**Hand-over after the customer visit: blasting robot arm**

The customer supplies equipment to builders of blasting booths, who bolt it into their own booths and connect their own drive cabinet, grit pot and hose. They need a floor-standing robot arm with six axes that carries a blasting head over large workpieces, so that nobody has to stand in the grit. They expect to take 1,500 a year.

What they ask for:

- Payload of 235 kg at the tool flange, tool included, and a reach of 2.55 m from the base's turning axis to the wrist centre.
- At least 150° of turn each way at the base. The tool turns at least 300° each way while it blasts.
- At least 80°/s on the three lower axes and 100°/s on the three at the wrist.
- No more than 1.6 t with the blasting head on, which is what the booth builders' hoists lift.
- The base and its sockets stand within 1.1 × 0.8 m. The plinths have eight M24 bolts on an 800 mm circle, in four pairs, 15° apart within a pair.
- Tool face to ISO 9409-1 with a 160 mm bolt circle.
- The booth's hose is 28 mm outside and 16 mm inside, and carries grit at up to 8 bar.
- Supply is 400 V, with a mean draw of 2.7 kW.
- Grit gets everywhere. Whatever is live or holds oil must meet IP67.
- When power goes, the arm stays where it is and still knows its position afterwards. Staff must be able to free one joint at a time by hand.

Our maker casts and machines heavy machine parts. It cannot grind gear teeth after hardening, and its large mill holds only 0.15 mm unless someone gauges the cut.

The designer's answer:

### What 235 kg does at full stretch

The payload weighs 235 × 9.81 = 2,305 N. I make the lower arm 1,075 mm and the forearm 1,142.5 mm, with the forearm 200 mm above the elbow and the shoulder 320 mm ahead of the base axis. With the shoulder at its 85° limit, the wrist centre reaches 320 + 1,075 × sin 85° + √(200² + 1,142.5²) = 2,551 mm.

The flange is then 2.43 m ahead of the shoulder, so the payload alone makes 5,600 Nm there. The arm's own weight brings this to an estimated 12,000 Nm.

### Relieving the shoulder

| Option | Result at the limit |
|---|---|
| Reducer alone | 12,000 Nm against a life rating of 5,400 Nm |
| Counterweight 0.6 m behind the shoulder | about 1,300 kg more, which breaks the 1.6 t limit |
| Spring balancer | 12,000 − 7,800 = 4,200 Nm left for the reducer; chosen |

Three nested compression springs pull an ear on the lower arm, 230 mm from the shoulder axis. Together they have 67 N/mm and give 19 kN with the arm upright. At 85° they give about 34 kN on a lever of 227 mm, or 7,800 Nm. The rod's 27 mm neck then sees 34,000 / 573 = 59 MPa.

### Motors and gears, axis by axis

Three motor sizes serve six axes. Losses are left out of the motor column.

| Axis | Holding torque, Nm | Motor × ratio, Nm | Gear, rated / peak, Nm | Motor speed |
|---|---|---|---|---|
| 1 | acceleration only | 28 × 191.35 = 5,360 | 3,100 / 7,800 | 3,190 rpm at 100°/s |
| 2 | 5,370 (estimate), most with the lower arm about 30° forward, where the springs pull on a shorter lever | 28 × 242.73 = 6,800 | 5,400 / 13,400 | 3,640 at 90°/s |
| 3 | 4,400 to 4,600 (estimate) | 28 × 270 = 7,560 | 4,000 / 10,000 | 4,050 at 90°/s |
| 4 | 461, payload at the flange | 18 × 81.5 = 1,470 | 1,320 / 2,600 | 2,310 at 170°/s |
| 5 | 461 | 18 × 99.7 = 1,790 | 1,320 / 2,600 | 1,990 at 120°/s |
| 6 | depends on the load's offset | 6.5 × 125.8 = 820 | 650 / 1,700 | 3,980 at 190°/s |

The motors may run to 4,500 rpm, those of axes 4 and 5 to 3,000. Their peaks exceed the gears' peaks, so the cabinet must limit the current. Axis 6 takes the full payload up to 650 / 2,305 = 0.28 m off its line.

Axes 1, 2, 3 and 6 use bought cycloidal reducers, whose main bearings also carry the links. The forearm runs in two taper roller bearings with shoulders 271 mm apart. The front one takes about 2,305 × (1,342.5 + 90) / 271 = 12.2 kN from the payload.

### A wrist with unground teeth

Motor 5 is 262 mm long. Standing on a fork cheek, it would stick out by that much beside the work. I lay it inside the tube and turn the drive with a bought 27:1 hypoid pair, followed by 13, 43 and 48 teeth of module 4. Axis 4 uses two spur stages.

Our teeth move in hardening and cannot be ground, so they are cut thin. The axis 4 wheel carrier and the axis 5 idler axle then shift on wide screw holes, and the fitter closes the output meshes to 0.03 mm at their tightest place.

### Grit past a turning tool

A hose screwed to the head would wind round it and twist a full turn each way. It cannot pass through axis 6 either, because that reducer's bore is 26 mm and the hose is 28 mm. A side-entry swivel therefore sits on the axis, between tool adapter and head. Its shaft turns with the head, and a 5 mm steel stay on reducer 6's fixed flange keeps the swivel's housing and the hose still. The swivel is rated for 12 bar.

### Cables, brakes and position

The harness rises through a 120 mm bore in axis 1, climbs inside the lower arm and enters the forearm from behind. It turns 170° over 0.37 m at axis 1 and 300° over 0.64 m at axis 4, about 470° a metre. The jackets come off there, so each core or screened pair twists by itself.

A sealed pocket in the frame holds two boards. One reads six resolvers and counts turns on a 3.6 V battery. The other feeds the brakes, which close when their 24 V goes, and has one guarded release button for each axis.

The buttons get their 24 V from the cabinet, which is dead in a power cut. Each arm therefore comes with a key-switched 24 V battery of 2 Ah, fused at 2 A, in an IP67 case; the model doesn't have it yet. Its plug takes the place of the cabinet's on the base and feeds only the buttons. A brake draws up to 0.8 A, so the battery can hold one open for 2 / 0.8 = 2.5 hours. Before the plugs are changed, the cabinet is locked off and its drives have discharged. Before a joint is freed, the arm is slung, since it may sink. The lower arm is also strapped down to the floor, since the springs may throw it up: at the 85° limit they give 7,800 Nm, and without payload the arm's weight holds against them with only 12,000 − 5,600 = 6,400 Nm.

### Pieces, materials and processes

At 1,500 a year, patterns and dies pay for themselves. The links are hollow, curved and full of bosses, which suits cored castings. Aluminium has under half the stiffness of iron in the same envelope.

| Pieces | Material | Process and what it asks |
|---|---|---|
| Base, frame, cradle, arms, tube, fork, tilt housing, balancer shell, end cover, piston, rod eye, wheel carrier, blast head | ductile iron | sand casting; draft, 3 mm stock on cut faces |
| Gear, cable and tube covers, balancer cap, cable guide | aluminium A356 | gravity die casting; draft |
| Eight gears and pinions | 16MnCr5 | turned, hobbed, case-hardened; seats ground |
| Balancer rod, stubs, eye shaft and spacer, stop pin, idler axle | 42CrMo4 | turned |
| Tool disc, support shaft, pinion carrier, hypoid cap, eye cover | steel C45 | turned |
| Tool adapter | aluminium 6061-T6 | turned |
| Connector box, lids, bottom plate, strap | steel DC01 | laser-cut, bent where needed |
| Swivel stay, cable bracket | steel S235 | laser-cut, bent |
| Button guard, zero plate | stainless 304 | laser-cut; guard bent |
| Balancer springs | spring steel | coiled hot, shot-peened, preset |
| Dampers, boots, grommet; gaskets | NBR | moulded; die-cut |
| Keypad; cable protector | silicone; PA6 | compression-moulded; injection-moulded |
| Boards | FR4 | etched and placed |

Motors, reducers, the hypoid pair, bearings, seals, connectors, clamps, swivel, nozzle and the battery for the release buttons are bought.

### Building and servicing it

1. Bolt frame, cradle and reducer 1 together, then bolt on the base from below.
2. Add reducer 2 and the lower arm, then the balancer, which was closed in a press.
3. Build the upper arm and the wrist on benches, set their gears, and bolt them on.
4. Draw in the harness, close the covers, leak-test and fill with oil.
5. Fit the blast head and hose.

Each motor is held by four screws, but for motor 5 the wrist must first come off the tube. A motor takes its brake with it, so the arm is first slung and strapped as for hand release. The 3.6 V battery lies behind the pocket cover. Nozzle, swivel and angle holder are wear parts at the front.

### Check against the brief

| Target | Verdict |
|---|---|
| 235 kg | axis 3 missed on life: a level forearm exceeds its 4,000 Nm rating, though under half its peak; axis 2 is at its rating with the load's centre in the flange, and over it with the centre further out |
| 2.55 m reach | met, 2,551 mm |
| Base 150°, tool 300° each way | met, 170° and 360° |
| 80 and 100°/s | met by motor speed, at least 90 and 120°/s; acceleration at full load to be tested |
| 1.6 t | met, 1,321 kg with the head |
| 1.1 × 0.8 m and bolt pattern | met, 998 × 726 mm; holes of 30 mm |
| Tool face | met: eleven M12 threads and a 12 mm dowel hole on the 160 mm circle, round a 100 mm centring bore |
| 8 bar hose | swivel rated for 12 bar; coupling, liner and nozzle holder to be tested; long life of the hose loop missed at the ends of axis 4 |
| 400 V; 2.7 kW mean | 400 V met, all six motors are rated for it; draw to be tested |
| IP67 | to be tested; the hollow links hold only cable, plugs and motor 5, and are not sealed to it, so these must be IP67 themselves, which the motors' specification has yet to ask |
| Holding, memory, hand release | memory provided; hand release in a power cut by the battery that comes with the arm, once it is added; holding not shown: axis 2's brake needs 5,370 / 242.73 = 22 Nm, so the brakes' ratings must be fixed with the motors' maker; brakes to be tested |
| 1,500 a year | processes chosen for it; not costed, and machine and fitting hours still to be worked out |

Weak spots I accept, except the springs, the hose loop, the harness and the tilt housing:

- The springs reach about 810 MPa of shear, 910 with the curvature factor. Each lot needs a certificate for 54SiCr6 at 1,800 MPa. Before release, their maker must also calculate the fatigue life between 19 and 34 kN.
- The hose loop bends and twists too much for long life at the ends of axis 4. Programs must stay inside them and keep the nozzle off the loop.
- The harness bends tighter than usual in several places, such as 46 mm for 66 above the frame's clamp. The clamps must move to widen these bends, or a cable made for them be chosen.
- Axis 5 may have up to 7 arcminutes of play at its loosest place.
- The seats of reducers, bearings and motor pilots must be gauged one by one.
- Small shrink voids may remain in the tilt housing, tube cover and wrist gear cover. The tilt housing carries the whole payload, so the foundry sets feeders at its thick places and X-rays the first castings. No arm is delivered until these are sound.
- Some edges where cuts meet cast skin need deburring by hand.

To be done next; the model that follows has none of this yet, and all of it holds up its release:

1. Axis 3 gets a reducer of axis 2's size: 5,400 Nm covers 4,600. Its flange is 54 mm wider, so the lower arm's elbow and the arm housing must be redrawn. It is heavier, so the balancer's pivots must be worked out again to bring axis 2 under its rating, also with the load ahead of the flange.
2. Stops end axis 4's turn before the hose bends or twists too far, at an angle to be tested, and a rubber guard shields the loop from the nozzle. This costs wrist travel.
3. The battery for the release buttons is added, the harness gets wider bends or another cable, and the motors' specification asks for IP67 and the brakes' ratings.

design.py (build123d, millimetres) builds the pieces and their assembly, and ends with product, the parts list, where each made piece names the folder of its shop programs. Part 1 of 6:

FILE: design.py
"""Six-axis blasting robot, 235 kg payload and 2.55 m reach.

Each link is drawn in its own frame with the arm upright and the forearm level: x forward, y to the left, z up.
Flat outlines are (x, y) across Z, (x, z) across Y and (y, z) across X. An outline is a belt round circles (u, v, radius);
a negative radius is a hollow. A casting is its body, less its cored room, less the list of its machined features.
"""
import math
from collections import namedtuple
from functools import cache

from build123d import *


STOCK = 3  # machining stock on castings
LEAD = 0.6  # lead-in chamfer of seats and shaft ends
SLIP = 0.04  # play of a pilot, taken off the shaft
TIGHT = 0.02  # interference of a press fit
SPIGOT_PLAY = 0.12  # of a turned spigot in a milled seat
PILOT_PLAY = 0.2  # of large or hardened pilots that centre no mesh; the reducers' hubs come at their catalogue size, so there the seat carries it
SHIM = 0.5  # nominal; the thickness is chosen at assembly
EDGE_BREAK = 0.3  # of machined rims, and of sheets too large for the tumbler, whose blanks are brushed
SEAM = 0.2  # between sheets that butt
SEALANT_GAP = 1.5  # where a bent sheet ends at a casting: it takes up the scatter of the bends
DRILL_POINT = 140
GASKET, GASKET_GAP = 1, 0.8
OUTPUT_ANGLE = 25  # pressure angle of the wrist's output gears
PITCH = {3: 0.5, 4: 0.7, 5: 0.8, 6: 1, 8: 1.25, 10: 1.5, 12: 1.75, 16: 2, 30: 2, 13.16: 1.337, 20.96: 1.814, 26.44: 1.814}
G_QUARTER, G_HALF, G_THREE_QUARTERS = 13.16, 20.96, 26.44  # pipe threads to ISO 228

# Machined features. side: where the tool comes from; at: the finished face along that axis.
Facing = namedtuple("Facing", "name side at outline width above", defaults=(0, STOCK + 1))
Seat = namedtuple("Seat", "name side at depth d cored centre fit", defaults=(0, (0, 0), True))
Holes = namedtuple("Holes", "name side at points d depth thread sink", defaults=(0, None))
Turned = namedtuple("Turned", "start outside inside", defaults=((),))  # steps (diameter, up to z) from z = start
Gear = namedtuple("Gear", "module teeth shift angle thinning", defaults=(0, 20, 0.04))  # thinning: its share of the backlash


def polar(radius, angle, centre=(0, 0)):
    return centre[0] + radius * math.cos(math.radians(angle)), centre[1] + radius * math.sin(math.radians(angle))


def bolt_circle(d, count, first=0, centre=(0, 0)):
    return [polar(d / 2, first + 360 * k / count, centre) for k in range(count)]


def bolt_groups(d, groups, each, step, first=0, centre=(0, 0)):
    return [polar(d / 2, first + 360 * g / groups + step * (k - (each - 1) / 2), centre) for g in range(groups) for k in range(each)]


def grid(us, vs):
    return [(u, v) for u in us for v in vs]


def disc(d, centre=(0, 0)):
    return [(*centre, d / 2)]


def oblong(u0, u1, v0, v1, r):
    return [(u1 - r, v0 + r, r), (u1 - r, v1 - r, r), (u0 + r, v1 - r, r), (u0 + r, v0 + r, r)]


def rounded(corners):
    """The outline of a polygon (u, v, corner radius), given anticlockwise."""
    circles = []
    for a, (u, v, r), b in zip(corners[-1:] + corners, corners, corners[1:] + corners):
        come, go = math.atan2(v - a[1], u - a[0]), math.atan2(b[1] - v, b[0] - u)
        turn = (go - come + math.pi) % math.tau - math.pi
        r = math.copysign(r, turn)
        circles.append((*polar(r / math.cos(turn / 2), math.degrees(come + turn / 2) + 90, (u, v)), r))
    return circles


def swung(items, angle, centre=(0, 0)):
    """Points or circles turned about the origin, then moved to centre."""
    return [(*polar(math.hypot(u, v), math.degrees(math.atan2(v, u)) + angle, centre), *rest) for u, v, *rest in items]


def grown(outline, by):
    return [(u, v, r + by) for u, v, r in outline]


def arcs(outline):
    """Start, middle and end of the arc on each circle of an outline."""
    normals = [math.degrees(math.atan2(b[1] - a[1], b[0] - a[0]) - math.acos((a[2] - b[2]) / math.dist(a[:2], b[:2])))
               for a, b in zip(outline, outline[1:] + outline)]
    spans = [(come, (go - come) % math.copysign(360, c[2])) for c, come, go in zip(outline, normals[-1:] + normals, normals)]
    return [[polar(c[2], come + span * part, c) for part in (0, 0.5, 1)] for c, (come, span) in zip(outline, spans)]


def tapped(name, side, at, points, d, thread, sink=None):
    """Blind tapped holes, drilled three pitches deeper than their thread."""
    return Holes(name, side, at, points, d, thread + 3 * PITCH[d], thread, sink)


# ---- Skeleton
SHOULDER = (320, 780)  # axis 2: forward of axis 1, above the floor
LOWER_ARM, ELBOW_RISE, FOREARM, HAND = 1075, 200, 1142.5, 200
POSE = {1: 0, 2: -32, 3: 8, 4: 0, 5: 68, 6: 0}
RANGE = {1: (-170, 170), 2: (-65, 85), 3: (-180, 70), 4: (-300, 300), 5: (-120, 120), 6: (-360, 360)}

# ---- Motors: flange at z = 0, shaft toward +z
Motor = namedtuple("Motor", "side length cap flange circle screw pilot shaft seal nose socket grip stator stack brake")
LARGE_MOTOR = Motor(180, 300, 44, 16, 200, 10, 95, 35, 47, 30, 20, 28, 150, 130, 46)
WRIST_MOTOR = Motor(126, 262, 40, 12, 145, 8, 95, 30, 42, 16, 20, 28, 106, 116, 34)
HAND_MOTOR = Motor(112, 196, 34, 12, 125, 8, 73, 20, 30, 12, 12, 18, 86, 66, 26)
PILOT_LENGTH, SHANK_FLAT, SHANK_ROUND, MOTOR_WASHER = 9, 1.5, 6, 1.6
MOTOR_SEAL_WIDTH = 7  # a lip seal to DIN 3760 in the pilot keeps the gear oil from the winding and the dry brake
MOTOR_SEAL_Z = PILOT_LENGTH - MOTOR_SEAL_WIDTH

# ---- Cycloidal reducers: output face at z = 0, input toward +z
Reducer = namedtuple("Reducer", "ratio out case flange nose flange_from flange_to length hub bearing bore cranks crank_gear case_screw case_holes out_screw out_holes")
REDUCER_1 = Reducer(191.35, 350, 400, 456, 10, 44, 79, 124, 32, 22, 130, 232, 66, 12, bolt_circle(428, 16, 11.25), 16, bolt_groups(310, 6, 2, 22))
REDUCER_2 = Reducer(242.73, 330, 360, 424, 10, 24, 62, 135, 30, 26, 50, 170, 136, 12, bolt_circle(396, 32, 5.625), 16, bolt_groups(292, 3, 7, 16.5, 90))
REDUCER_3 = Reducer(270, 280, 320, 370, 14, 30, 62, 120, 24, 24, 46, 150, 116, 12, bolt_circle(345, 24, 7.5), 12,
                    bolt_groups(252, 3, 5, 10, 90) + bolt_groups(212, 3, 4, 11.5, 90) + bolt_groups(170, 3, 2, 14.5, 90))
REDUCER_6 = Reducer(125.8, 146, 166, 200, 9, 22, 47, 68, 18, 11, 26, 76, 58, 8, bolt_circle(183, 18, 10), 10, bolt_groups(124, 3, 4, 18, 90))
SPIGOT, CASE_RELIEF, LIP_SQUEEZE = 14, 14, 1.2


def motor_holes(motor, centre=(0, 0), turn=0):
    return bolt_circle(motor.circle, 4, 45 + turn, centre)


def square(side, r, centre=(0, 0)):
    return swung(oblong(-side / 2, side / 2, -side / 2, side / 2, r), 0, centre)


def motor_seat(motor, side, at, wall, centre=(0, 0), turn=0):
    """Pilot bore and threads for a motor's flange."""
    return [Seat("motor pilot", side, at, wall, motor.pilot, motor.pilot - 2 * STOCK, centre),
            tapped("motor threads", side, at, motor_holes(motor, centre, turn), motor.screw, 1.5 * motor.screw + 2)]


# ---- Base
BASE_TOP, BASE_SKIRT, BASE_REAR, FOOT_TOP, FOOT_REACH, BOX_TOP = 227, 15, -364, 45, 360, 192
AXIS_1_FACE = BASE_TOP - 6
BOX_FLOOR, BOX_RIM = BASE_SKIRT + 3 + SEAM, BOX_TOP - 3 - SEAM
BASE_DRUM = [(0, BASE_SKIRT), (333, BASE_SKIRT), (327, 160, 10), (232, 174, 24), (207, 204, 20), (205, BASE_TOP + STOCK), (0, BASE_TOP + STOCK)]
BASE_VAULT = [(0, 5), (313, 5), (307, 138, 20), (204, 149, 20), (186, 180, 8), (110, 180, 5), (107, 240), (0, 240)]  # its neck is thick enough to feed the ribs
FOOT = rounded([(168, 168, 20), (FOOT_REACH, 168, 16), (FOOT_REACH, FOOT_REACH, 36), (168, FOOT_REACH, 16)])
FLOOR_HOLES = Holes("floor bolt holes", "+Z", FOOT_TOP - 2, bolt_groups(800, 4, 2, 15, 45), 30, 46, sink=(50, 4))
RIB_ANGLES = range(-135, 136, 15)
BASE_SCREWS = Holes("reducer screw holes", "-Z", AXIS_1_FACE - 38, REDUCER_1.out_holes, 17.5, 40)
BOX_SCREWS = tapped("connector box threads", "-X", BASE_REAR, grid((-128, 128), (55, 152)), 6, 14)
LID_FRONT_SCREWS = tapped("lid threads", "+Z", BOX_TOP, grid((-342,), (-122, 122)), 6, 14)
BASE_PAD = tapped("cable package threads", "+Z", 181, grid((-297,), (138, 166)), 8, 14)
BASE_EARTH = tapped("earth thread", "-X", BASE_REAR, [(-60, 156)], 6, 12)
BOTTOM_SCREWS = tapped("bottom plate threads", "-Z", BASE_SKIRT, bolt_circle(646, 8, 180)[1:] + grid((-345,), (-128, 128)), 6, 12)
# Axis 1 drains from its lowest place, through a port in the reducer's carrier and the base
DRAIN_X, DRAIN_Z = 146, 203
DRAIN_PORT = Holes("drain port", "+Z", AXIS_1_FACE - 2.3, [(DRAIN_X, 0)], 10, 21, sink=(22, 3))
DRAIN_PLUG = Holes("oil drain thread", "+X", 226, [(0, DRAIN_Z)], G_HALF, 20, 14, (30, 6))
DRAIN_WAY = Holes("drain way", "+X", DRAIN_PLUG.at, DRAIN_PLUG.points, 8, DRAIN_PLUG.at - DRAIN_X)
BASE_CUTS = [
    *[Facing("foot", "-Z", 0, swung(oblong(358, 436, -94, 94, 30), a), 0, 6) for a in range(45, 360, 90)],
    Facing("screw ring", "-Z", BASE_SCREWS.at, disc(344), 66),
    Facing("top face", "+Z", BASE_TOP, disc(416), 106),
    Seat("reducer pilot", "+Z", BASE_TOP, BASE_TOP - AXIS_1_FACE, REDUCER_1.out + PILOT_PLAY, 210),
    *[Facing("lid pad", "+Z", BOX_TOP, square(62, 12, spot)) for spot in LID_FRONT_SCREWS.points],
    Facing("cable package pad", "+Z", BASE_PAD.at, oblong(-320, -268, 104, 194, 11)), BASE_PAD,
    Facing("ledge for the lid strip", "+Z", BOX_RIM, oblong(BASE_REAR - 16, BASE_REAR + 7, -170, 170, 10.5), 0, 7),
    Facing("connector box face", "-X", BASE_REAR, oblong(-165, 165, 0, 205, 12), 0, 6),
    BASE_SCREWS, FLOOR_HOLES, BOX_SCREWS, LID_FRONT_SCREWS, BASE_EARTH, BOTTOM_SCREWS, DRAIN_PORT, DRAIN_PLUG, DRAIN_WAY,
    Holes("levelling threads", "+Z", FOOT_TOP, bolt_circle(930, 4, 45), 12, 31, 31),
    Holes("guide holes", "+Z", FOOT_TOP, [spot for angle in range(0, 360, 90) for spot in swung([(296, 338)], angle)], 12, 31),
    tapped("calibration pin thread", "+Z", 181, [polar(262, 90)], 16, 14),
    tapped("threads for extra stops", "+Z", 181, [polar(305, a) for a in RIB_ANGLES], 10, 16),
]

# ---- Frame
FRAME_FOOT = AXIS_1_FACE + REDUCER_1.flange_to
DECK, PLATFORM = 440, 370
PINION_1, CENTRE_GEAR = Gear(2.5, 23), Gear(2.5, 129)
MOTOR_1_ANGLE = 135
CENTRE_BEARING_Z, CENTRE_FLOAT = 394, 0.5  # the centre gear stands on a bearing in the reducer's carrier, and its upper bearing floats in the frame
MOTOR_1 = polar(PINION_1.module * (PINION_1.teeth + CENTRE_GEAR.teeth) / 2, MOTOR_1_ANGLE)
HUB_FACE, AXIS_2_FACE, CHEEK_RIM, MOTOR_2_FACE = -110, -116, -92, 155
CHEEK_SEAT = AXIS_2_FACE + REDUCER_2.flange_to
TURNTABLE = [(0, FRAME_FOOT - STOCK), (244, FRAME_FOOT - STOCK), (244, 354, 8), (202, 362, 14), (194, 414, 18), (116, 418, 8), (112, DECK - 1), (0, DECK - 1)]
GEAR_ROOM_1 = [(0, 280), (197, 280), (197, 350, 8), (174, 353, 4), (172, 394, 6), (92, 394), (92, 411), (70, 411), (70, 460), (0, 460)]
CHEEK = [(0, CHEEK_RIM), (243, CHEEK_RIM, 8), (248, 0), (245, 58, 30), (192, 70, 6), (186, 88, 10), (0, 96)]
GEAR_ROOM_2 = [(0, -120), (216, -120), (214, CHEEK_SEAT - STOCK), (177, CHEEK_SEAT - STOCK), (177, 23, 3), (160, 25, 3), (158, 66, 12), (66, 70, 10), (62, 128, 8), (44.5, 130), (44.5, 180), (0, 180)]
NECK = [(330, 70, 232, -120, 120), (400, 84, 322, -128, 120), (480, 92, 412, -106, 92), (570, 96, 484, -90, 64), (660, 98, 528, -85, 46), (760, 100, 546, -82, 40)]  # z, x from and to, y from and to
NECK_WALL = 17
NECK_CORE_HOLE = oblong(140, 210, 484, 560, 30)
PLATFORM_OUTLINE = rounded([(-312, -330, 30), (-110, -330, 50), (-10, -200, 30), (-120, 40, 30), (-312, 40, 24)])
POCKET = rounded([(66, 462, 40), (116, 418, 40), (254, 422, 90), (354, 468, 90), (400, 560, 26), (228, 634, 60), (60, 628, 26)])
POCKET_RIM, POCKET_FLOOR, POCKET_BACK, POCKET_WALL = 200, 96, 76, 15
POCKET_SCREWS = tapped("pocket cover threads", "+Y", POCKET_RIM, [bow[1] for bow in arcs(grown(POCKET, -7.5))], 6, 14)
POCKET_ENTRY = Holes("cable entry", "-X", 61, [(146, 545)], 40, 22)
BOARD_CENTRE, BOARD_HOLES = (258, 529), grid((-56, 56), (-34, 34))
BOARD_THREADS = tapped("board post threads", "+Y", POCKET_FLOOR + 4, swung(BOARD_HOLES, 0, BOARD_CENTRE), 4, 9, (22, 4))
STRAP_THREADS = tapped("battery strap threads", "+Y", POCKET_FLOOR - 4, [(128, 466), (228, 466)], 4, 9)
STOP_PIN_AT, STOP_PIN_D = (282, 0), 48
STOP_PIN_SCREW = Holes("stop pin screw thread", "+Y", 38, [(STOP_PIN_AT[0], FRAME_FOOT + 18)], 8, 16, 16, (16, 8))
LUG_2_ANGLE = 90  # the damper lug, from the level
AXIS_2_STOPS = [swung(rounded([(200, 0, 6), (300, 0, 8), (296, 30, 14), (200, 95, 6)]), 174, SHOULDER), swung(rounded([(200, -95, 6), (296, -30, 14), (300, 0, 8), (200, 0, 6)]), -14, SHOULDER)]
CRADLE_SCREWS = [(-282, -110), (-282, -190), (-282, -270), (-162, -222), (-162, -278)]
# Two more screws go up through the platform into the root of the cradle's left ear
EAR_SCREWS = Holes("cradle ear screw holes", "-Z", PLATFORM - 55, grid((-288,), (-20, 16)), 17.5, 57, sink=(28, 5))
FRAME_SCREWS = tapped("reducer 1 threads", "-Z", FRAME_FOOT, REDUCER_1.case_holes, 12, 28)
CHEEK_SCREWS = tapped("reducer 2 threads", "-Y", CHEEK_SEAT, swung(REDUCER_2.case_holes, 0, SHOULDER), 12, 25)
CHEEK_PLUGS = Holes("oil plug threads", "+Y", 94, [polar(136, a, SHOULDER) for a in (62, 108, 238)], G_HALF, 44, 18, (30, 8))
DECK_PLUG = Holes("oil filler thread", "+Z", 420, [polar(152, 81)], G_HALF, 28, 28, (30, 6))
SIDE_PLUG = Holes("oil plug thread", "+Y", 246, [(0, 330)], G_HALF, 52, 18, (30, 6))  # empties the gutter round the reducer's rim
PAD_THREADS = tapped("motor hood threads", "+Z", DECK, swung([(150, 97), (230, 97), (190, -97)], MOTOR_1_ANGLE), 6, 10)
FRAME_CLAMP = tapped("harness clamp thread", "-X", 54, [(0, 510)], 8, 14)
BRACKET_SCREWS = tapped("cable bracket threads", "-Y", -128, grid((232, 288), (452,)), 8, 16)
PACKAGE_THREADS = tapped("cable package threads", "+Y", 96, [polar(214, a, SHOULDER) for a in (166, 180, 214)], 10, 16)
CHEEK_NOTCHES, CHEEK_NOTCH_FLOOR = {20: (238, 12), 62: (220, 22), 116: (238, 12)}, 44  # angle: distance from axis 2, radius
LIFTING_THREAD = tapped("lifting eye thread", "+Y", CHEEK_NOTCH_FLOOR, [polar(CHEEK_NOTCHES[62][0], 62, SHOULDER)], 16, 20)
FRAME_CUTS = [
    Facing("reducer 1 face", "-Z", FRAME_FOOT, disc(494), 54),
    Seat("reducer 1 pilot", "-Z", FRAME_FOOT, SPIGOT + 2, REDUCER_1.case, 394),  # H7, as on all four reducers: the seat centres the crank gears on their input gear
    CENTRE_SEAT := Seat("centre gear bearing seat", "-Z", CENTRE_BEARING_Z, 20 + CENTRE_FLOAT, 190, 138),
    AXIS_1_SEAL := Seat("oil seal seat", "-Z", CENTRE_SEAT.at + CENTRE_SEAT.depth, 15.5, 160, 138),
    BOOT_1_SEAT := Seat("boot seat", "-Z", AXIS_1_SEAL.at + AXIS_1_SEAL.depth, 10.5, 146, 138, fit=False),
    Facing("stop pin boss", "-Z", FRAME_FOOT, disc(92, STOP_PIN_AT)),
    Seat("stop pin bore", "-Z", FRAME_FOOT, 52, STOP_PIN_D, 0, STOP_PIN_AT),
    Facing("motor 1 face", "+Z", DECK, swung(oblong(84, 298, -112, 112, 20), MOTOR_1_ANGLE)),
    *motor_seat(LARGE_MOTOR, "+Z", DECK, 14, MOTOR_1, MOTOR_1_ANGLE),
    Facing("cradle face", "+Z", PLATFORM, oblong(-320, -216, -340, 50, 12)),
    Facing("cradle face", "+Z", PLATFORM, oblong(-230, -112, -340, -178, 12)),
    tapped("cradle threads", "+Z", PLATFORM, CRADLE_SCREWS, 16, 32),
    Facing("reducer 2 face", "-Y", CHEEK_SEAT, disc(427, SHOULDER), 40),
    Seat("reducer 2 pilot", "-Y", CHEEK_SEAT, SPIGOT + 2, REDUCER_2.case, 354, SHOULDER),
    Facing("cable bracket pad", "-Y", BRACKET_SCREWS.at, oblong(206, 314, 424, 480, 12), 0, 6),
    Facing("motor 2 face", "+Y", MOTOR_2_FACE, square(196, 14, SHOULDER)),
    *motor_seat(LARGE_MOTOR, "+Y", MOTOR_2_FACE, 14, SHOULDER),
    Facing("pocket rim", "+Y", POCKET_RIM, grown(POCKET, 2.5), 20),
    Facing("battery bed", "+Y", STRAP_THREADS.at, oblong(117, 239, 448.8, 483.2, 11), 0, 6),
    FRAME_SCREWS, EAR_SCREWS, PAD_THREADS, CHEEK_SCREWS, POCKET_SCREWS, POCKET_ENTRY, BOARD_THREADS, STRAP_THREADS, STOP_PIN_SCREW,
    CHEEK_PLUGS, DECK_PLUG, SIDE_PLUG, FRAME_CLAMP, BRACKET_SCREWS, PACKAGE_THREADS, LIFTING_THREAD,
]

# ---- Lower arm: origin on axis 2
ELBOW = (0, LOWER_ARM)
ARM_ROWS = [(-40, 0, 174, -130, -246), (65, 0, 178, -128, -252), (175, 14, 168, -106, -262), (290, 32, 162, -72, -274), (410, 26, 162, -68, -286), (530, 0, 167, -86, -308),
            (650, -28, 172, -106, -332), (770, -42, 178, -128, -356), (890, -36, 180, -156, -378), (1000, -18, 168, -184, -392), (1110, 0, 146, -208, -398)]  # z, middle x, half width, inner y, outer y
ARM_WALL, HUB_RIM, ELBOW_BACK = 10, -250, -256
HUB_R, HUB_PARTING = 190, -150  # the hub has draft both ways from here
ARM_STEP, ELBOW_RIM, AXIS_3_FACE = -194, -205, -215
BALANCER_Y, EAR_GAP = -190, 64
OUTER_EAR = BALANCER_Y - EAR_GAP / 2 - 3  # its cast inner face, 5 clear of the screw heads on the rod eye's cover
EAR = polar(230, 197)
ARM_WINDOW = (0, 525)
ARM_BOSSES = [tapped("equipment threads", "+Y", y, grid((-74, 74), (z,)), 12, 14, (36, 4)) for y, z in ((-50, 448), (-80, 602))]
LUG_3_ANGLE = 243
DAMPER_2_RADIUS, DAMPER_3_RADIUS, LUG_2_HALF, LUG_3_HALF = 288, 240, 40, 22
HUB_SCREWS = Holes("hub screw holes", "-Y", AXIS_2_FACE - 36, REDUCER_2.out_holes, 17.5, 38)
ELBOW_SCREWS = Holes("elbow screw holes", "-Y", AXIS_3_FACE - 32, swung(REDUCER_3.out_holes, 180, ELBOW), 13.5, 34)
DAMPER_2_SCREWS = tapped("damper threads", "+Y", -48, swung(grid((DAMPER_2_RADIUS,), (-64, 64)), LUG_2_ANGLE), 8, 15)
DAMPER_3_SCREWS = Holes("damper threads", "+Y", ARM_STEP, swung(grid((DAMPER_3_RADIUS,), (-46, 46)), LUG_3_ANGLE, ELBOW), 8, 16, 16)
ARM_CLAMP_WALL, ARM_CLAMP_STEM = 14, 106
ARM_CLAMPS = [Holes("harness clamp hole", "+Y", y, [(0, z)], 9, ARM_CLAMP_WALL + 1, sink=(18, 8)) for y, z in ((-68, 392), (-107, 640))]
PROTECTOR_SCREWS = tapped("cable protector threads", "-Y", -150, grid((-22, 22), (192,)), 6, 13)
ELBOW_PLUG = Holes("oil plug thread", "-Y", ELBOW_SCREWS.at, [polar(88, 90, ELBOW)], G_HALF, 30, 30, (30, 4))
ELBOW_OIL_ROOM = [(*ELBOW, 50), (*ELBOW_PLUG.points[0], 22)]
ELBOW_GROOVE = Facing("O-ring groove", "+Y", AXIS_3_FACE - 4, grown(ELBOW_OIL_ROOM, 14), 6, 8)  # inside all the screws
ARM_CUTS = [
    Facing("hub face", "+Y", HUB_FACE, disc(380), 90),
    Seat("reducer 2 pilot", "+Y", HUB_FACE, HUB_FACE - AXIS_2_FACE, REDUCER_2.out + PILOT_PLAY, 204),
    Facing("elbow rim", "+Y", ELBOW_RIM, disc(322, ELBOW), 28),
    Seat("reducer 3 pilot", "+Y", ELBOW_RIM, ELBOW_RIM - AXIS_3_FACE, REDUCER_3.out + PILOT_PLAY, 90, ELBOW),
    Facing("zero mark", "+Y", 9, swung(oblong(254, 358, -22, 22, 11), LUG_2_ANGLE)),
    Facing("zero line", "+Y", 7.5, swung(oblong(298, 354, -2.2, 2.2, 2.1), LUG_2_ANGLE), 0, 2),
    tapped("calibration pin thread", "+Y", 9, [polar(283, LUG_2_ANGLE)], 8, 12),
    *[Facing("damper bed", "+Y", DAMPER_2_SCREWS.at, swung(oblong(-29, 29, -24, 24, 11), LUG_2_ANGLE, spot), 0, 54) for spot in DAMPER_2_SCREWS.points],
    *[Facing("damper bed", "+Y", DAMPER_3_SCREWS.at, swung(oblong(-29, 29, -24, 24, 11), LUG_3_ANGLE, spot), 0, 36) for spot in DAMPER_3_SCREWS.points],
    Facing("cable protector bed", "-Y", PROTECTOR_SCREWS.at, oblong(-44, 44, 168, 210, 20.5)),
    Facing("hub screw ring", "-Y", HUB_SCREWS.at, disc(324), 60),
    *[Facing("elbow screw pad", "-Y", ELBOW_SCREWS.at, swung(oblong(68, 136, -56, 56, 20), angle, ELBOW), 0, 16) for angle in (30, 150, 270)],
    Seat("outer ear bore", "-Y", -252, 31, 45, 0, EAR),
    Seat("spacer face", "-Y", BALANCER_Y + EAR_GAP / 2 - STOCK, STOCK, 44, 0, EAR, False),
    Seat("inner ear seat", "-Y", BALANCER_Y + EAR_GAP / 2, 8, 35, 0, EAR, False),
    Holes("eye shaft thread", "-Y", BALANCER_Y + EAR_GAP / 2 + 8, [EAR], 12, 22, 22),
    ELBOW_GROOVE, HUB_SCREWS, ELBOW_SCREWS, DAMPER_2_SCREWS, DAMPER_3_SCREWS, *ARM_CLAMPS, *ARM_BOSSES, ELBOW_PLUG, PROTECTOR_SCREWS,
]

# ---- Balancer: origin between its side pivots, x along the rod
TRUNNION = (-365, 632)
SHELL_R, SHELL_WALL, SHELL_REAR, SHELL_NOSE, SPRING_SEAT, TRUNNION_FACE = 175, 12, -156, 350, 296, 188
SHELL_FLANGE = rounded([(*polar(r, lobe + a), radius) for lobe in (90, 210, 330) for r, a, radius in ((207, -21, 40), (207, 0, 150), (207, 21, 40), (190, 60, 170))])
SHELL_SCREWS = Holes("end cover threads", "-X", SHELL_REAR, bolt_groups(376, 3, 3, 15, 90), 12, 27, 27)
CAP_SCREWS = Holes("cap threads", "-X", SHELL_REAR - GASKET_GAP - 17, bolt_circle(156, 4, 45), 6, 18, 18)
ROD_D, BUSH_D, BUSH_LENGTH, BUSH_SEAT, STUB_D = 45, 55, 40, 98, 60
ROD_PLAY, ROD_CHROME = 0.06, 0.03  # with its chrome on, the rod is e7, a running fit in the pressed bushes
SHELL_CUTS = [
    Facing("cover face", "-X", SHELL_REAR, disc(420), 52),
    Facing("nose", "+X", SHELL_NOSE, disc(104)),
    Seat("bush seat", "+X", SHELL_NOSE, BUSH_SEAT, BUSH_D, 49),
    *[cut for side, way in (("+Y", 1), ("-Y", -1)) for cut in (
        Facing("pivot boss", side, way * TRUNNION_FACE, disc(104)),
        Seat("stub seat", side, way * TRUNNION_FACE, 5, STUB_D),
        Holes("stub thread", side, way * (TRUNNION_FACE - 5), [(0, 0)], 16, 22, 22))],
    Holes("lifting eye", "+Y", 9, [(90, 191)], 14, 20),
    SHELL_SCREWS,
]
END_COVER_CUTS = [
    Facing("joint face", "+X", SHELL_REAR - GASKET_GAP, disc(420), 60),
    Facing("cap face", "-X", CAP_SCREWS.at, disc(184), 46),
    Holes("screw holes", "-X", CAP_SCREWS.at + 1, SHELL_SCREWS.points, 13.5, 17, sink=(22, 4)),
    CAP_SCREWS,
]
REAR_CAP_CUTS = [Facing("joint face", "+X", CAP_SCREWS.at, disc(186), 44), Holes("screw holes", "-X", CAP_SCREWS.at - 5, CAP_SCREWS.points, 6.6, 7, sink=(13, 3))]
PISTON_BACK, PISTON_HUB, EYE_NECK = 574, 30, 92  # from the eye's centre to the piston's hub
PISTON_DISH = 32  # its spring face lies so far behind the hub
PISTON_CUTS = [Facing("hub", "+X", 0, disc(92)), Facing("nut face", "-X", -PISTON_HUB, disc(62)), Seat("rod bore", "+X", 0, PISTON_HUB + 1, 30.5, 0, (0, 0), False)]
Spring = namedtuple("Spring", "wire outer coils free")
OUTER_SPRING, MIDDLE_SPRING, INNER_SPRING = Spring(24, 314, 4.75, 745), Spring(20, 242, 6.25, 700), Spring(16, 186, 8.25, 680)
SPRING_WIRE = "silicon-chrome steel 54SiCr6, 1800 MPa"
SPRING_PLAY = 3.5  # a side, between the hot-coiled springs and the cast rib and cone that centre them
SPRING_RIB = (MIDDLE_SPRING.outer / 2 + SPRING_PLAY, OUTER_SPRING.outer / 2 - OUTER_SPRING.wire - SPRING_PLAY)
SPRING_CONE = INNER_SPRING.outer / 2 - INNER_SPRING.wire - SPRING_PLAY
EYE_AT = swung([EAR], -POSE[2], SHOULDER)[0]
EYE_REACH = math.dist(EYE_AT, TRUNNION)
SPRING_LENGTH = SPRING_SEAT - (EYE_REACH - PISTON_BACK - PISTON_DISH)
EYE_D, EYE_WIDTH = 96, 50
EYE_COVER_SCREWS = tapped("cover threads", "-Y", -EYE_WIDTH / 2, bolt_circle(83, 2), 4, 8)
# Grease goes in at one screw and the air out at the other, on the eye and on each pivot
EYE_GREASE = [Holes("grease way", side, way * (EYE_D / 2 - 1.5), [(0, 0)], 6, 11.5, 11.5, (12, 3)) for side, way in (("+Z", 1), ("-Z", -1))]
EYE_CUTS = [
    Facing("side", "+Y", EYE_WIDTH / 2, disc(104)), Facing("side", "-Y", -EYE_WIDTH / 2, disc(104)),
    Seat("bearing seat", "-Y", -EYE_WIDTH / 2, EYE_WIDTH / 2 + 11.5, 72 - 2 * TIGHT, 54),
    Seat("seal seat", "-Y", 11.5, 14.5, 65, 54, (0, 0), False),
    Facing("rod shoulder", "-X", -EYE_NECK, disc(60)),
    Holes("rod thread", "-X", -EYE_NECK, [(0, 0)], 30, 41, 35),
    EYE_COVER_SCREWS, *EYE_GREASE,
]
CRADLE_IN, CRADLE_OUT = TRUNNION_FACE + 6, TRUNNION_FACE + 68
CRADLE_FLOOR = rounded([(-338, -440, 20), (-200, -440, 40), (-122, -326, 40), (-122, -186, 30), (-228, -84, 60), (-228, 58, 16), (-338, 58, 20)])
CRADLE_EAR = [(*TRUNNION, 64), (-510, 560, -96), (-318, 478, 98), (-262, 412, 30), (-296, 520, 36), (-212, 598, -78)]
CRADLE_HOLES = Holes("screw holes", "+Z", PLATFORM + 22, CRADLE_SCREWS, 17.5, 24, sink=(28, 18))
LIFT_BOSSES = [(-352, 520), (-290, 530), (-330, 440), (-268, 440)]
PIVOT_FLOAT = {1: 1, -1: 0}  # the left bearing floats, the right one locates
PIVOT_GREASE = Holes("grease ways", "+Z", TRUNNION[1] + 57, swung(grid((-10, 10), (36 - CRADLE_OUT, CRADLE_OUT - 36)), 0, (TRUNNION[0], BALANCER_Y)), 6, 18, 12, (14, 9))
CRADLE_CUTS = [
    Facing("sole", "-Z", PLATFORM, oblong(-346, -114, -448, 66, 12)),
    *[cut for side, way in (("+Y", 1), ("-Y", -1)) for cut in (
        Facing("pivot boss", side, BALANCER_Y + way * CRADLE_OUT, disc(116, TRUNNION)),
        Seat("bearing seat", side, BALANCER_Y + way * CRADLE_OUT, 48 + PIVOT_FLOAT[way], 85, 66, TRUNNION),
        Seat("circlip groove", side, BALANCER_Y + way * (CRADLE_OUT - 22 + PIVOT_FLOAT[way]), 3, 88.5, 85, TRUNNION, False),
        Seat("seal seat", side, BALANCER_Y + way * (CRADLE_OUT - 48), 16, 75, 66, TRUNNION, False))],
    tapped("fork lift threads", "-Y", BALANCER_Y - CRADLE_OUT - 8, LIFT_BOSSES, 12, 20, (38, 4)),
    tapped("left ear threads", "-Z", PLATFORM, EAR_SCREWS.points, 16, 32),
    CRADLE_HOLES, PIVOT_GREASE,
]

# ---- Arm housing and tube shaft: origin on axis 4, above axis 3
AXIS_3 = (0, -ELBOW_RISE)
HOUSING_SEAT = AXIS_3_FACE + REDUCER_3.flange_to
MOTOR_3_FACE, MOTOR_4_FACE, HOUSING_NOSE, CASE_JOINT, CASE_FLOOR, COVER_BACK, COVER_END = 41, -116, 260, -190, -142, -270, -355
PINION_4, MIDDLE_WHEEL = Gear(1.25, 12, 0.45), Gear(1.25, 120, -0.45, thinning=0.08)
MIDDLE_PINION, WHEEL_4 = Gear(2.5, 13, 0.2, OUTPUT_ANGLE), Gear(2.5, 106, -0.2, OUTPUT_ANGLE, 0.18)
GEAR_LINE_4 = -2.5 * 360 / WHEEL_4.teeth
MIDDLE_4 = polar(WHEEL_4.module * (WHEEL_4.teeth + MIDDLE_PINION.teeth) / 2, GEAR_LINE_4)
MOTOR_4 = polar(PINION_4.module * (PINION_4.teeth + MIDDLE_WHEEL.teeth) / 2, GEAR_LINE_4, MIDDLE_4)
GEAR_CASE = [(0, 0, 158), (278, -78, 46), (268, 6, 56)]
CASE_SCREW_SPOTS = [*[polar(150, a) for a in (72, 106, 140, 174, 208, 242, 276)], (104, -138), (194, -127), (304, -106), (316, -30), (294, 46), (210, 80), (130, 112)]
CASE_SCREWS = tapped("gear cover threads", "-X", CASE_JOINT, CASE_SCREW_SPOTS, 6, 12)
CASE_DOWELS = [polar(150, 123), (250, -119)]
FRONT_BEARING_X, REAR_BEARING_X, MIDDLE_FRONT_X, MIDDLE_REAR_X = 181, -90, -172, -256  # their shoulders
REAR_BOSS_X, BEARING_NUT_X = CASE_FLOOR - 4, REAR_BEARING_X - 32
# The wheel carrier holds both bearings of the middle gear. It slides toward axis 4 on its wide screw holes to set the backlash, which only opens the motor's mesh
CARRIER_SPOTS, CARRIER_NOSE, CARRIER_END = grid((-30, -6), (-91, 91)), MIDDLE_FRONT_X + 2.5, MIDDLE_REAR_X - 6
CARRIER_SCREWS = tapped("wheel carrier threads", "-X", CASE_JOINT, swung(CARRIER_SPOTS, GEAR_LINE_4, MIDDLE_4), 12, 26)
CARRIER_LEDGES = [swung([(-30, way * 91, 13), (1, way * 89, 11), (1, way * 111, 11), (-34, way * 118, 11)][::way], GEAR_LINE_4, MIDDLE_4) for way in (1, -1)]
HOUSING_SCREWS = tapped("reducer 3 threads", "-Y", HOUSING_SEAT, swung(REDUCER_3.case_holes, 0, AXIS_3), 12, 21)
SIDE_LID_AT, SIDE_LID_SIZE, CASE_LUG = (196, 0), 104, 166
SIDE_LID_SCREWS = tapped("side lid threads", "+Y", 122, swung(grid((-42, 42), (-42, 42)), 0, SIDE_LID_AT), 6, 11)
GUIDE_AT, GUIDE_ANGLE, GUIDE_HEIGHT, GUIDE_HOLES = (-40, 0), -55, 86, grid((-43, 43), (0,))
GUIDE_SCREWS = tapped("cable guide threads", "+Z", 122, swung(GUIDE_HOLES, GUIDE_ANGLE, GUIDE_AT), 8, 14)
HOSE_CLAMP_4 = tapped("hose clamp thread", "-Z", -124, [(232, 0)], 8, 14)
HOSE_HANGER = tapped("hose hanger thread", "-Z", -291.8, [(0, 24)], 8, 14)
HOUSING_CLAMP = tapped("harness clamp thread", "+Y", 61, [(150, 116)], 8, 12, (22, 6))
HOUSING_PLUG = Holes("oil plug threads", "+Y", -50, [polar(122, a, AXIS_3) for a in (-90, 190)], G_HALF, 28, 28, (30, 14))
HOUSING_CUTS = [
    Facing("reducer 3 face", "-Y", HOUSING_SEAT, disc(382, AXIS_3), 38),
    Seat("reducer 3 pilot", "-Y", HOUSING_SEAT, SPIGOT + 2, REDUCER_3.case, 314, AXIS_3),
    Facing("motor 3 face", "+Y", MOTOR_3_FACE, square(190, 21, AXIS_3)),
    *motor_seat(LARGE_MOTOR, "+Y", MOTOR_3_FACE, 14, AXIS_3),
    Facing("side lid face", "+Y", SIDE_LID_SCREWS.at, square(SIDE_LID_SIZE + 20, 21, SIDE_LID_AT)),
    Seat("calibration pocket", "+Y", SIDE_LID_SCREWS.at, 8, 70, 0, SIDE_LID_AT, False),
    Facing("gear case joint", "-X", CASE_JOINT, grown(GEAR_CASE, 4), 28),
    Facing("rear bearing boss", "-X", REAR_BOSS_X, disc(212), 26),
    Seat("rear bearing seat", "-X", REAR_BOSS_X, REAR_BEARING_X - REAR_BOSS_X, 180 - 2 * TIGHT, 164),
    *[Facing("wheel carrier ledge", "-X", CASE_JOINT, swung(oblong(-56, 28, v - 28, v + 28, 11), GEAR_LINE_4, MIDDLE_4)) for v in (-100, 100)],
    Facing("nose", "+X", HOUSING_NOSE, disc(226), 30),
    Seat("front bearing seat", "+X", HOUSING_NOSE, HOUSING_NOSE - FRONT_BEARING_X, 190 - 2 * TIGHT, 176),
    Facing("motor 4 face", "+X", MOTOR_4_FACE, square(142, 21, MOTOR_4)),
    *motor_seat(WRIST_MOTOR, "+X", MOTOR_4_FACE, 12, MOTOR_4),
    Facing("top pad", "+Z", GUIDE_SCREWS.at, oblong(-112, 72, -66, 66, 11)),
    Facing("equipment lug", "+Z", 146, oblong(120, 180, -72, 72, 11), 0, 16),
    tapped("equipment threads", "+Z", 146, grid((150,), (-36, 36)), 12, 16),
    *[tapped("equipment thread", side, way * 63, [(150, 129)], 8, 12) for side, way in (("+Y", 1), ("-Y", -1))],
    tapped("lifting eye thread", "+Z", GUIDE_SCREWS.at, [(30, 28)], 12, 16),
    tapped("cable package threads", "+Z", CASE_LUG, grid((-168,), (-14, 14)), 6, 10),
    Holes("dowel holes", "-X", CASE_JOINT, CASE_DOWELS, 6, 11),
    CASE_SCREWS, CARRIER_SCREWS, HOUSING_SCREWS, SIDE_LID_SCREWS, GUIDE_SCREWS, HOSE_CLAMP_4, HOSE_HANGER, HOUSING_CLAMP, HOUSING_PLUG,
]
CARRIER_FLANGE = [(*CARRIER_SPOTS[0], 12), (*CARRIER_SPOTS[2], 12), (6, 0, 34), (*CARRIER_SPOTS[3], 12), (*CARRIER_SPOTS[1], 12), (-math.hypot(*MIDDLE_4), 0, -137.4)]
CARRIER_CORE = 36
CARRIER_HOLES = Holes("screw holes", "-Z", CASE_JOINT - 20, CARRIER_SPOTS, 13.5, 24, sink=(22, 4))
CARRIER_CUTS = [
    *[Facing("sole", "+Z", CASE_JOINT, oblong(-54, 30, v - 24, v + 24, 11)) for v in (-86, 86)],
    Facing("nose", "+Z", CARRIER_NOSE, disc(68)),
    Seat("hub clearance", "+Z", CARRIER_NOSE, 4, 41, 34, (0, 0), False),
    Facing("end", "-Z", CARRIER_END, disc(68)),
    Seat("bearing seat", "-Z", CARRIER_END, MIDDLE_FRONT_X - CARRIER_END, 47, 34),
    Seat("circlip groove", "-Z", MIDDLE_REAR_X - SHIM - 1.8, 1.8, 49.5, 47, (0, 0), False),
    Facing("window", "-X", -11, oblong(-48, 48, CARRIER_END + 20, CASE_JOINT + 4, 6.5), 0, 24),
    CARRIER_HOLES,
]
COVER_FACE = CASE_JOINT - GASKET_GAP  # the cover only keeps the oil in
COVER_SCREWS = Holes("screw holes", "-X", CASE_JOINT - 10, CASE_SCREW_SPOTS, 6.6, 11, sink=(12, 76))
COVER_PLUGS = Holes("oil plug threads", "-X", COVER_BACK - 2, [(176, 52), (250, -84)], G_HALF, 14, 14, (30, 4))
REAR_SEAL_X = -297
# The dowel beside the seal locates the cover. The far one only clocks it, in a slot that points at the first
DOWEL_LINE, DOWEL_FLOAT = math.degrees(math.atan2(CASE_DOWELS[1][1] - CASE_DOWELS[0][1], CASE_DOWELS[1][0] - CASE_DOWELS[0][0])), 1
COVER_DOWEL_HOLE = Holes("dowel hole", "+X", COVER_FACE, CASE_DOWELS[:1], 6, 8)
COVER_DOWEL_SLOT = Facing("dowel slot", "+X", COVER_FACE - COVER_DOWEL_HOLE.depth,
                          swung([(way * DOWEL_FLOAT, 0, (COVER_DOWEL_HOLE.d + SLIP) / 2) for way in (1, -1)], DOWEL_LINE, CASE_DOWELS[1]), 5, COVER_DOWEL_HOLE.depth + 1)
COVER_4_CUTS = [
    Facing("joint face", "+X", COVER_FACE, grown(GEAR_CASE, 3), 26),
    Seat("seal seat", "+X", REAR_SEAL_X + 14, 14, 140, 120),
    COVER_DOWEL_HOLE, COVER_DOWEL_SLOT, COVER_SCREWS, COVER_PLUGS,
    COVER_CLAMP := tapped("harness clamp thread", "-X", COVER_BACK - 14, [(236, 16)], 8, 12, (22, 4)),
]
WRIST_LENGTH = 470
TUBE_FLANGE, TUBE_END = FOREARM - WRIST_LENGTH, -302
WHEEL_4_X = (-239, -189)
# The wheels are shrunk on, and friction alone carries their peak torques 1.5 times or more; the keys clock them and stand by
WHEEL_4_SHRINK, MIDDLE_SHRINK, HYPOID_SHRINK = 0.08, 0.05, 0.04
TUBE_STEPS = [(100 + TIGHT, TUBE_END + 40), (120, WHEEL_4_X[0] - 2), (116, WHEEL_4_X[0] + 3), (125 + WHEEL_4_SHRINK, MIDDLE_FRONT_X), (130, BEARING_NUT_X - 3), (126, BEARING_NUT_X + 2),
              (130 + TIGHT, REAR_BEARING_X + 4), (134, FRONT_BEARING_X - 4), (140 + TIGHT, HOUSING_NOSE + 3)]  # diameter, up to x; both oil seals run on hardened, ground sleeves
TUBE_THREADS = (1, 4)  # the steps for the wheel's nut and the bearings' nut
FLANGE_STEPS = [(236, TUBE_FLANGE), (184 - PILOT_PLAY, TUBE_FLANGE + 5)]
WRIST_SCREW_SPOTS = bolt_groups(212, 4, 3, 13, 45)
WRIST_SCREWS = Holes("wrist screw holes", "+X", TUBE_FLANGE, WRIST_SCREW_SPOTS, 13.5, 23)
TUBE_HATCH, TUBE_HATCH_Y = oblong(312, 622, -46, 46, 22), 96
HATCH_SCREWS = tapped("hatch threads", "+Y", TUBE_HATCH_Y, grid((332, 467, 602), (-37, 37)), 6, 10)
TUBE_CLAMP, TUBE_CLAMP_PAD = Holes("harness clamp hole", "-Y", -95, [(292, 0)], 9, 32, sink=(18, 6)), -66
HOSE_CLAMP_5 = Holes("hose clamp thread", "-Z", -100, [(625, 0)], 8, 18, 18, (28, 4))
TUBE_BOSS = tapped("calibration pin thread", "+Z", 106, [(325, 0)], 8, 10)
TUBE_KEY_LENGTH = 56
TUBE_KEYS = [Facing("keyseat", side, way * 55.5, oblong(WHEEL_4_X[0] + 5, WHEEL_4_X[0] + 5 + TUBE_KEY_LENGTH, -9, 9, 8.9), 0, 8) for side, way in (("+Y", 1), ("-Y", -1))]
TUBE_CUTS = [
    Facing("hatch face", "+Y", TUBE_HATCH_Y, grown(TUBE_HATCH, 6)),
    *TUBE_KEYS,
    HATCH_SCREWS, WRIST_SCREWS, TUBE_CLAMP, HOSE_CLAMP_5, TUBE_BOSS,
]

# ---- Wrist: origin where axes 4, 5 and 6 meet
TILT_HALF, FORK_BOSS, FORK_GAP, GEAR_FLOOR, GEAR_JOINT, CABLE_FLOOR, CABLE_JOINT = 85, 87, 106, -120, -148, 116, 136
TILT_JOURNAL, V_RING_WIDTH = 110, 8  # a V-ring on each side of the tilt housing keeps the grit off the oil seal behind it
TILT_BEARING_Y, SUPPORT_BOSS, IDLER_BOSS, PINION_SEAT, MOTOR_5_FACE = 98, 134, -124, -402, -439
PINION_5, IDLER, WHEEL_5 = Gear(4, 13, 0.3, OUTPUT_ANGLE, 0.06), Gear(4, 43, -0.3, OUTPUT_ANGLE, 0.14), Gear(4, 48, 0.3, OUTPUT_ANGLE, 0.16)
HYPOID_RATIO, HYPOID_OFFSET, THRUST_FRONT_X, THRUST_REAR_X = 27, 25, -375.75, -388  # the shoulders of the hypoid pinion's two bearings
GEARS_5_Y = (-125, -169)
# The pinion's teeth run on past the idler, and a support ring stands between them and their bearing
PINION_5_FOOT, PINION_5_RING = -GEARS_5_Y[0] - 2, 2.5
PINION_5_BEARING = PINION_5_FOOT - PINION_5_RING - 19
IDLER_AT = (-IDLER.module * (IDLER.teeth + WHEEL_5.teeth) / 2, 0)
PINION_5_SPAN = IDLER.module * (IDLER.teeth + PINION_5.teeth) / 2
GEAR_LINE_5 = 180 + math.degrees(math.asin(HYPOID_OFFSET / PINION_5_SPAN))
HYPOID_AT = polar(PINION_5_SPAN, GEAR_LINE_5, IDLER_AT)
GEAR_CHEEK = [(0, 0, 121), (-190, 0, 116), (-296, -8, 78), (-190, 0, 116)]

CABLE_CHEEK = [(14, 0, 100), (-130, -280, 392), (-290, 42, 80), (-392, 18, 34), (-392, -18, 34), (-290, -42, 80), (-130, 280, 392)]
FORK_NECK = [(-WRIST_LENGTH + 16, 115, 115, 114), (-425, 116, 111, 102), (-380, 119, 107, 78), (-320, 121, 106, 52), (-240, 121, 105, 36), (-150, 121, 104, 30)]  # x, half width, half height, corner
THROAT = rounded([(-250, -140, 5), (160, -140, 5), (160, 140, 5), (-250, 140, 5), (-160, 44, 30), (-160, -44, 30)])
GEAR_COVER_SPOTS = [*[polar(113, a) for a in (-80, -40, 0, 40, 80)], (-62, 111), (-140, 109), (-218, 104), (-312.7, 61.5), (-366, -8), (-318, -74), (-218, -104), (-140, -109), (-62, -111)]
CABLE_COVER_SPOTS = [(106, 0), (-90, 102), (-290, 114), (-414, 32), (-414, -32), (-290, -114), (-90, -102)]
IDLER_SCREW_SPOTS = bolt_circle(44, 4, 45)
HYPOID_CAP_SPOTS = bolt_circle(142, 4, 45)
WRIST_DAMPER_SCREWS = tapped("damper threads", "+X", -162, grid((-30, 30), (0,)), 6, 12)
FORK_CLAMP = tapped("harness clamp thread", "+Y", CABLE_FLOOR, grid((-172,), (3, 28)), 8, 12)
FORK_POSTS = tapped("post threads", "+Y", CABLE_JOINT - 4, grid((-140,), (-62, 62)), 6, 10)
FORK_CUTS = [
    Facing("tube flange", "-X", -WRIST_LENGTH, disc(244), 42),
    Seat("tube pilot", "-X", -WRIST_LENGTH, 7, 184, 166),
    Facing("pinion carrier face", "-X", PINION_SEAT, disc(166), 42),
    Seat("pinion carrier seat", "-X", PINION_SEAT, 18, WRIST_MOTOR.pilot, WRIST_MOTOR.pilot - 2 * STOCK),
    tapped("motor threads", "-X", PINION_SEAT, motor_holes(WRIST_MOTOR), 8, 18),
    tapped("tube threads", "-X", -WRIST_LENGTH, WRIST_SCREW_SPOTS, 12, 21),
    Facing("gear cover joint", "-Y", GEAR_JOINT, grown(GEAR_CHEEK, 2), 20),
    Facing("cable cover joint", "+Y", CABLE_JOINT, grown(CABLE_CHEEK, 2), 20),
    Seat("bearing seat", "-Y", GEAR_FLOOR, -GEAR_FLOOR - TILT_BEARING_Y, 150 - 2 * TIGHT, 122),
    Seat("seal seat", "-Y", -TILT_BEARING_Y, 12, 135, 122, (0, 0), False),
    Seat("bearing seat", "+Y", SUPPORT_BOSS, SUPPORT_BOSS - TILT_BEARING_Y, 150 - 2 * TIGHT, 122),
    Seat("seal seat", "+Y", TILT_BEARING_Y, 12, 135, 122, (0, 0), False),
    Facing("idler boss", "-Y", IDLER_BOSS, disc(100, IDLER_AT)),
    tapped("idler axle threads", "-Y", IDLER_BOSS, swung(IDLER_SCREW_SPOTS, 0, IDLER_AT), 12, 23),
    Seat("pinion bearing seat", "-Y", GEAR_FLOOR, -GEAR_FLOOR - PINION_5_BEARING, 68 - 2 * TIGHT, 56, HYPOID_AT),
    Facing("hypoid cap face", "+Y", CABLE_FLOOR - 4, disc(161, HYPOID_AT), 26, 28),
    Seat("hypoid cap seat", "+Y", CABLE_FLOOR - 4, 46, 122, 116, HYPOID_AT),
    tapped("hypoid cap threads", "+Y", CABLE_FLOOR - 4, swung(HYPOID_CAP_SPOTS, 0, HYPOID_AT), 8, 14),
    tapped("gear cover threads", "-Y", GEAR_JOINT, GEAR_COVER_SPOTS, 6, 12),
    tapped("cable cover threads", "+Y", CABLE_JOINT, CABLE_COVER_SPOTS, 6, 12),
    Facing("flat to stand on", "+X", 120, oblong(-162, -96, -28, 28, 20.5), 0, 2),
    Facing("damper bed", "+X", WRIST_DAMPER_SCREWS.at, oblong(-60, 60, -40, 40, 20.5), 0, 3),
    WRIST_DAMPER_SCREWS, FORK_CLAMP, FORK_POSTS,
]
GEAR_COVER_SCREWS = Holes("screw holes", "-Y", GEAR_JOINT - 7, GEAR_COVER_SPOTS, 6.6, 8, sink=(11, 26))
GEAR_COVER_HEIGHT = 29
GEAR_COVER_TOP = GEAR_JOINT - GASKET_GAP - GEAR_COVER_HEIGHT
GEAR_COVER_PLUGS = Holes("oil plug threads", "-Y", GEAR_COVER_TOP - 5, [(-96, 70), (-318, 24)], G_HALF, 12, 12, (30, 5))
GEAR_COVER_CUTS = [Facing("joint face", "+Y", GEAR_JOINT - GASKET_GAP, grown(GEAR_CHEEK, 2), 20), GEAR_COVER_SCREWS, GEAR_COVER_PLUGS]
CABLE_COVER_SCREWS = Holes("screw holes", "+Y", CABLE_JOINT + 7, CABLE_COVER_SPOTS, 6.6, 8, sink=(12, 28))
CABLE_COVER_CUTS = [Facing("joint face", "-Y", CABLE_JOINT + GASKET_GAP, grown(CABLE_CHEEK, 2), 20), CABLE_COVER_SCREWS]
HATCH_COVER_SCREWS = Holes("screw holes", "+Y", TUBE_HATCH_Y + 8, HATCH_SCREWS.points, 6.6, 10, sink=(12, 14))
HATCH_COVER_CUTS = [Facing("joint face", "-Y", TUBE_HATCH_Y, grown(TUBE_HATCH, 2), 22), HATCH_COVER_SCREWS]
AXIS_6_FACE, MOTOR_6_FACE = HAND - 25, 70
TILT_SEAT = AXIS_6_FACE - REDUCER_6.flange_to
TILT_SCREWS = tapped("reducer 6 threads", "+X", TILT_SEAT, REDUCER_6.case_holes, 8, 17)
WHEEL_5_SPOTS, WHEEL_5_DOWELS, SUPPORT_SPOTS = bolt_circle(82, 8, 22.5), bolt_circle(82, 2, 90), bolt_circle(92, 6, 30)
TILT_PLUG = Holes("oil plug thread", "+Z", 88, [(96.7, 16)], G_QUARTER, 23, 12, (20, 14))
ZERO_PLATE_SCREW = tapped("zero plate thread", "+Y", 97, [(114, 0)], 4, 7)
TILT_CUTS = [
    Facing("reducer 6 face", "+X", TILT_SEAT, disc(206), 28),
    Seat("reducer 6 pilot", "+X", TILT_SEAT, SPIGOT + 1, REDUCER_6.case, 158),
    Facing("motor 6 face", "-X", MOTOR_6_FACE, square(116, 11)),
    Seat("motor pilot", "-X", MOTOR_6_FACE, 22, HAND_MOTOR.pilot, 66),
    tapped("motor threads", "-X", MOTOR_6_FACE, motor_holes(HAND_MOTOR), 8, 14)._replace(depth=17),
    Facing("wheel face", "-Y", -TILT_HALF, disc(124)), Facing("support face", "+Y", TILT_HALF, disc(124)),
    *[Facing("V-ring land", side, way * (FORK_BOSS - V_RING_WIDTH), disc(TILT_JOURNAL + 26), 13, 10) for side, way in (("+Y", 1), ("-Y", -1))],
    Seat("wheel pilot", "-Y", -TILT_HALF, 6, 50),
    Seat("support pilot", "+Y", TILT_HALF, 6, 76, 66),
    Facing("zero plate bed", "+Y", ZERO_PLATE_SCREW.at, oblong(98, 142, -28, 28, 11)),
    Holes("wheel threads", "-Y", -TILT_HALF, WHEEL_5_SPOTS, 12, 27, 27),
    Holes("dowel holes", "-Y", -TILT_HALF, WHEEL_5_DOWELS, 8, 16),
    tapped("support threads", "+Y", TILT_HALF, SUPPORT_SPOTS, 8, 16),
    TILT_SCREWS, TILT_PLUG, ZERO_PLATE_SCREW,
]

# ---- Gears and turned pieces: z runs along their axis
def tip(gear):
    return gear.module * (gear.teeth + 2 + 2 * gear.shift)


def shrink(motor):
    """A pinion's interference in its motor's shaft. It is chilled and slides in, so no force goes through the motor's bearings; two flats carry the torque."""
    return motor.socket / 1000


def shank(motor):
    return motor.socket + shrink(motor), motor.nose


def shank_flats(motor):
    return [Facing("driving flat", side, way * (motor.socket / 2 - SHANK_FLAT), oblong(-14, 14, motor.nose - motor.grip - 6, motor.nose - SHANK_ROUND, 5.5), 0, 2) for side, way in (("+X", 1), ("-X", -1))]


def keyseat(d, width, depth, start, end):
    return Facing("keyseat", "+X", d / 2 - depth, oblong(-width / 2, width / 2, start, end, width / 2 - 0.1), 0, depth + 1)


PINION_1_BLANK = Turned(4, [shank(LARGE_MOTOR), (34, 48), (tip(PINION_1), 72)])
PINION_4_BLANK, PINION_4_FLARE = Turned(-10, [shank(WRIST_MOTOR), (12.8, 32), (tip(PINION_4), 53)]), 30
MIDDLE_SHAFT = Turned(MIDDLE_REAR_X, [(25 + TIGHT, MIDDLE_REAR_X + 15), (tip(MIDDLE_PINION), MIDDLE_FRONT_X - 15), (25 + TIGHT, CASE_FLOOR - 3)])
MIDDLE_KEY = keyseat(25, 8, 4, MIDDLE_FRONT_X + 1, MIDDLE_FRONT_X + 26)
MIDDLE_WHEEL_BLANK = Turned(MIDDLE_FRONT_X, [(36, -168.5), (tip(MIDDLE_WHEEL), -148.5), (56, CASE_FLOOR - 3)], [(25 + TIGHT - MIDDLE_SHRINK, CASE_FLOOR - 3)])
WHEEL_4_BLANK = Turned(WHEEL_4_X[0], [(tip(WHEEL_4), WHEEL_4_X[1]), (170, MIDDLE_FRONT_X)], [(125, MIDDLE_FRONT_X)])
MIDDLE_KEYWAY, WHEEL_4_KEYWAY, RING_KEYWAY = (8, 15.8, 1), (18, 66.9, 2), (10, 20.8, 1)  # DIN 6885: width, depth from the axis, count
HYPOID_SHOULDER = 30
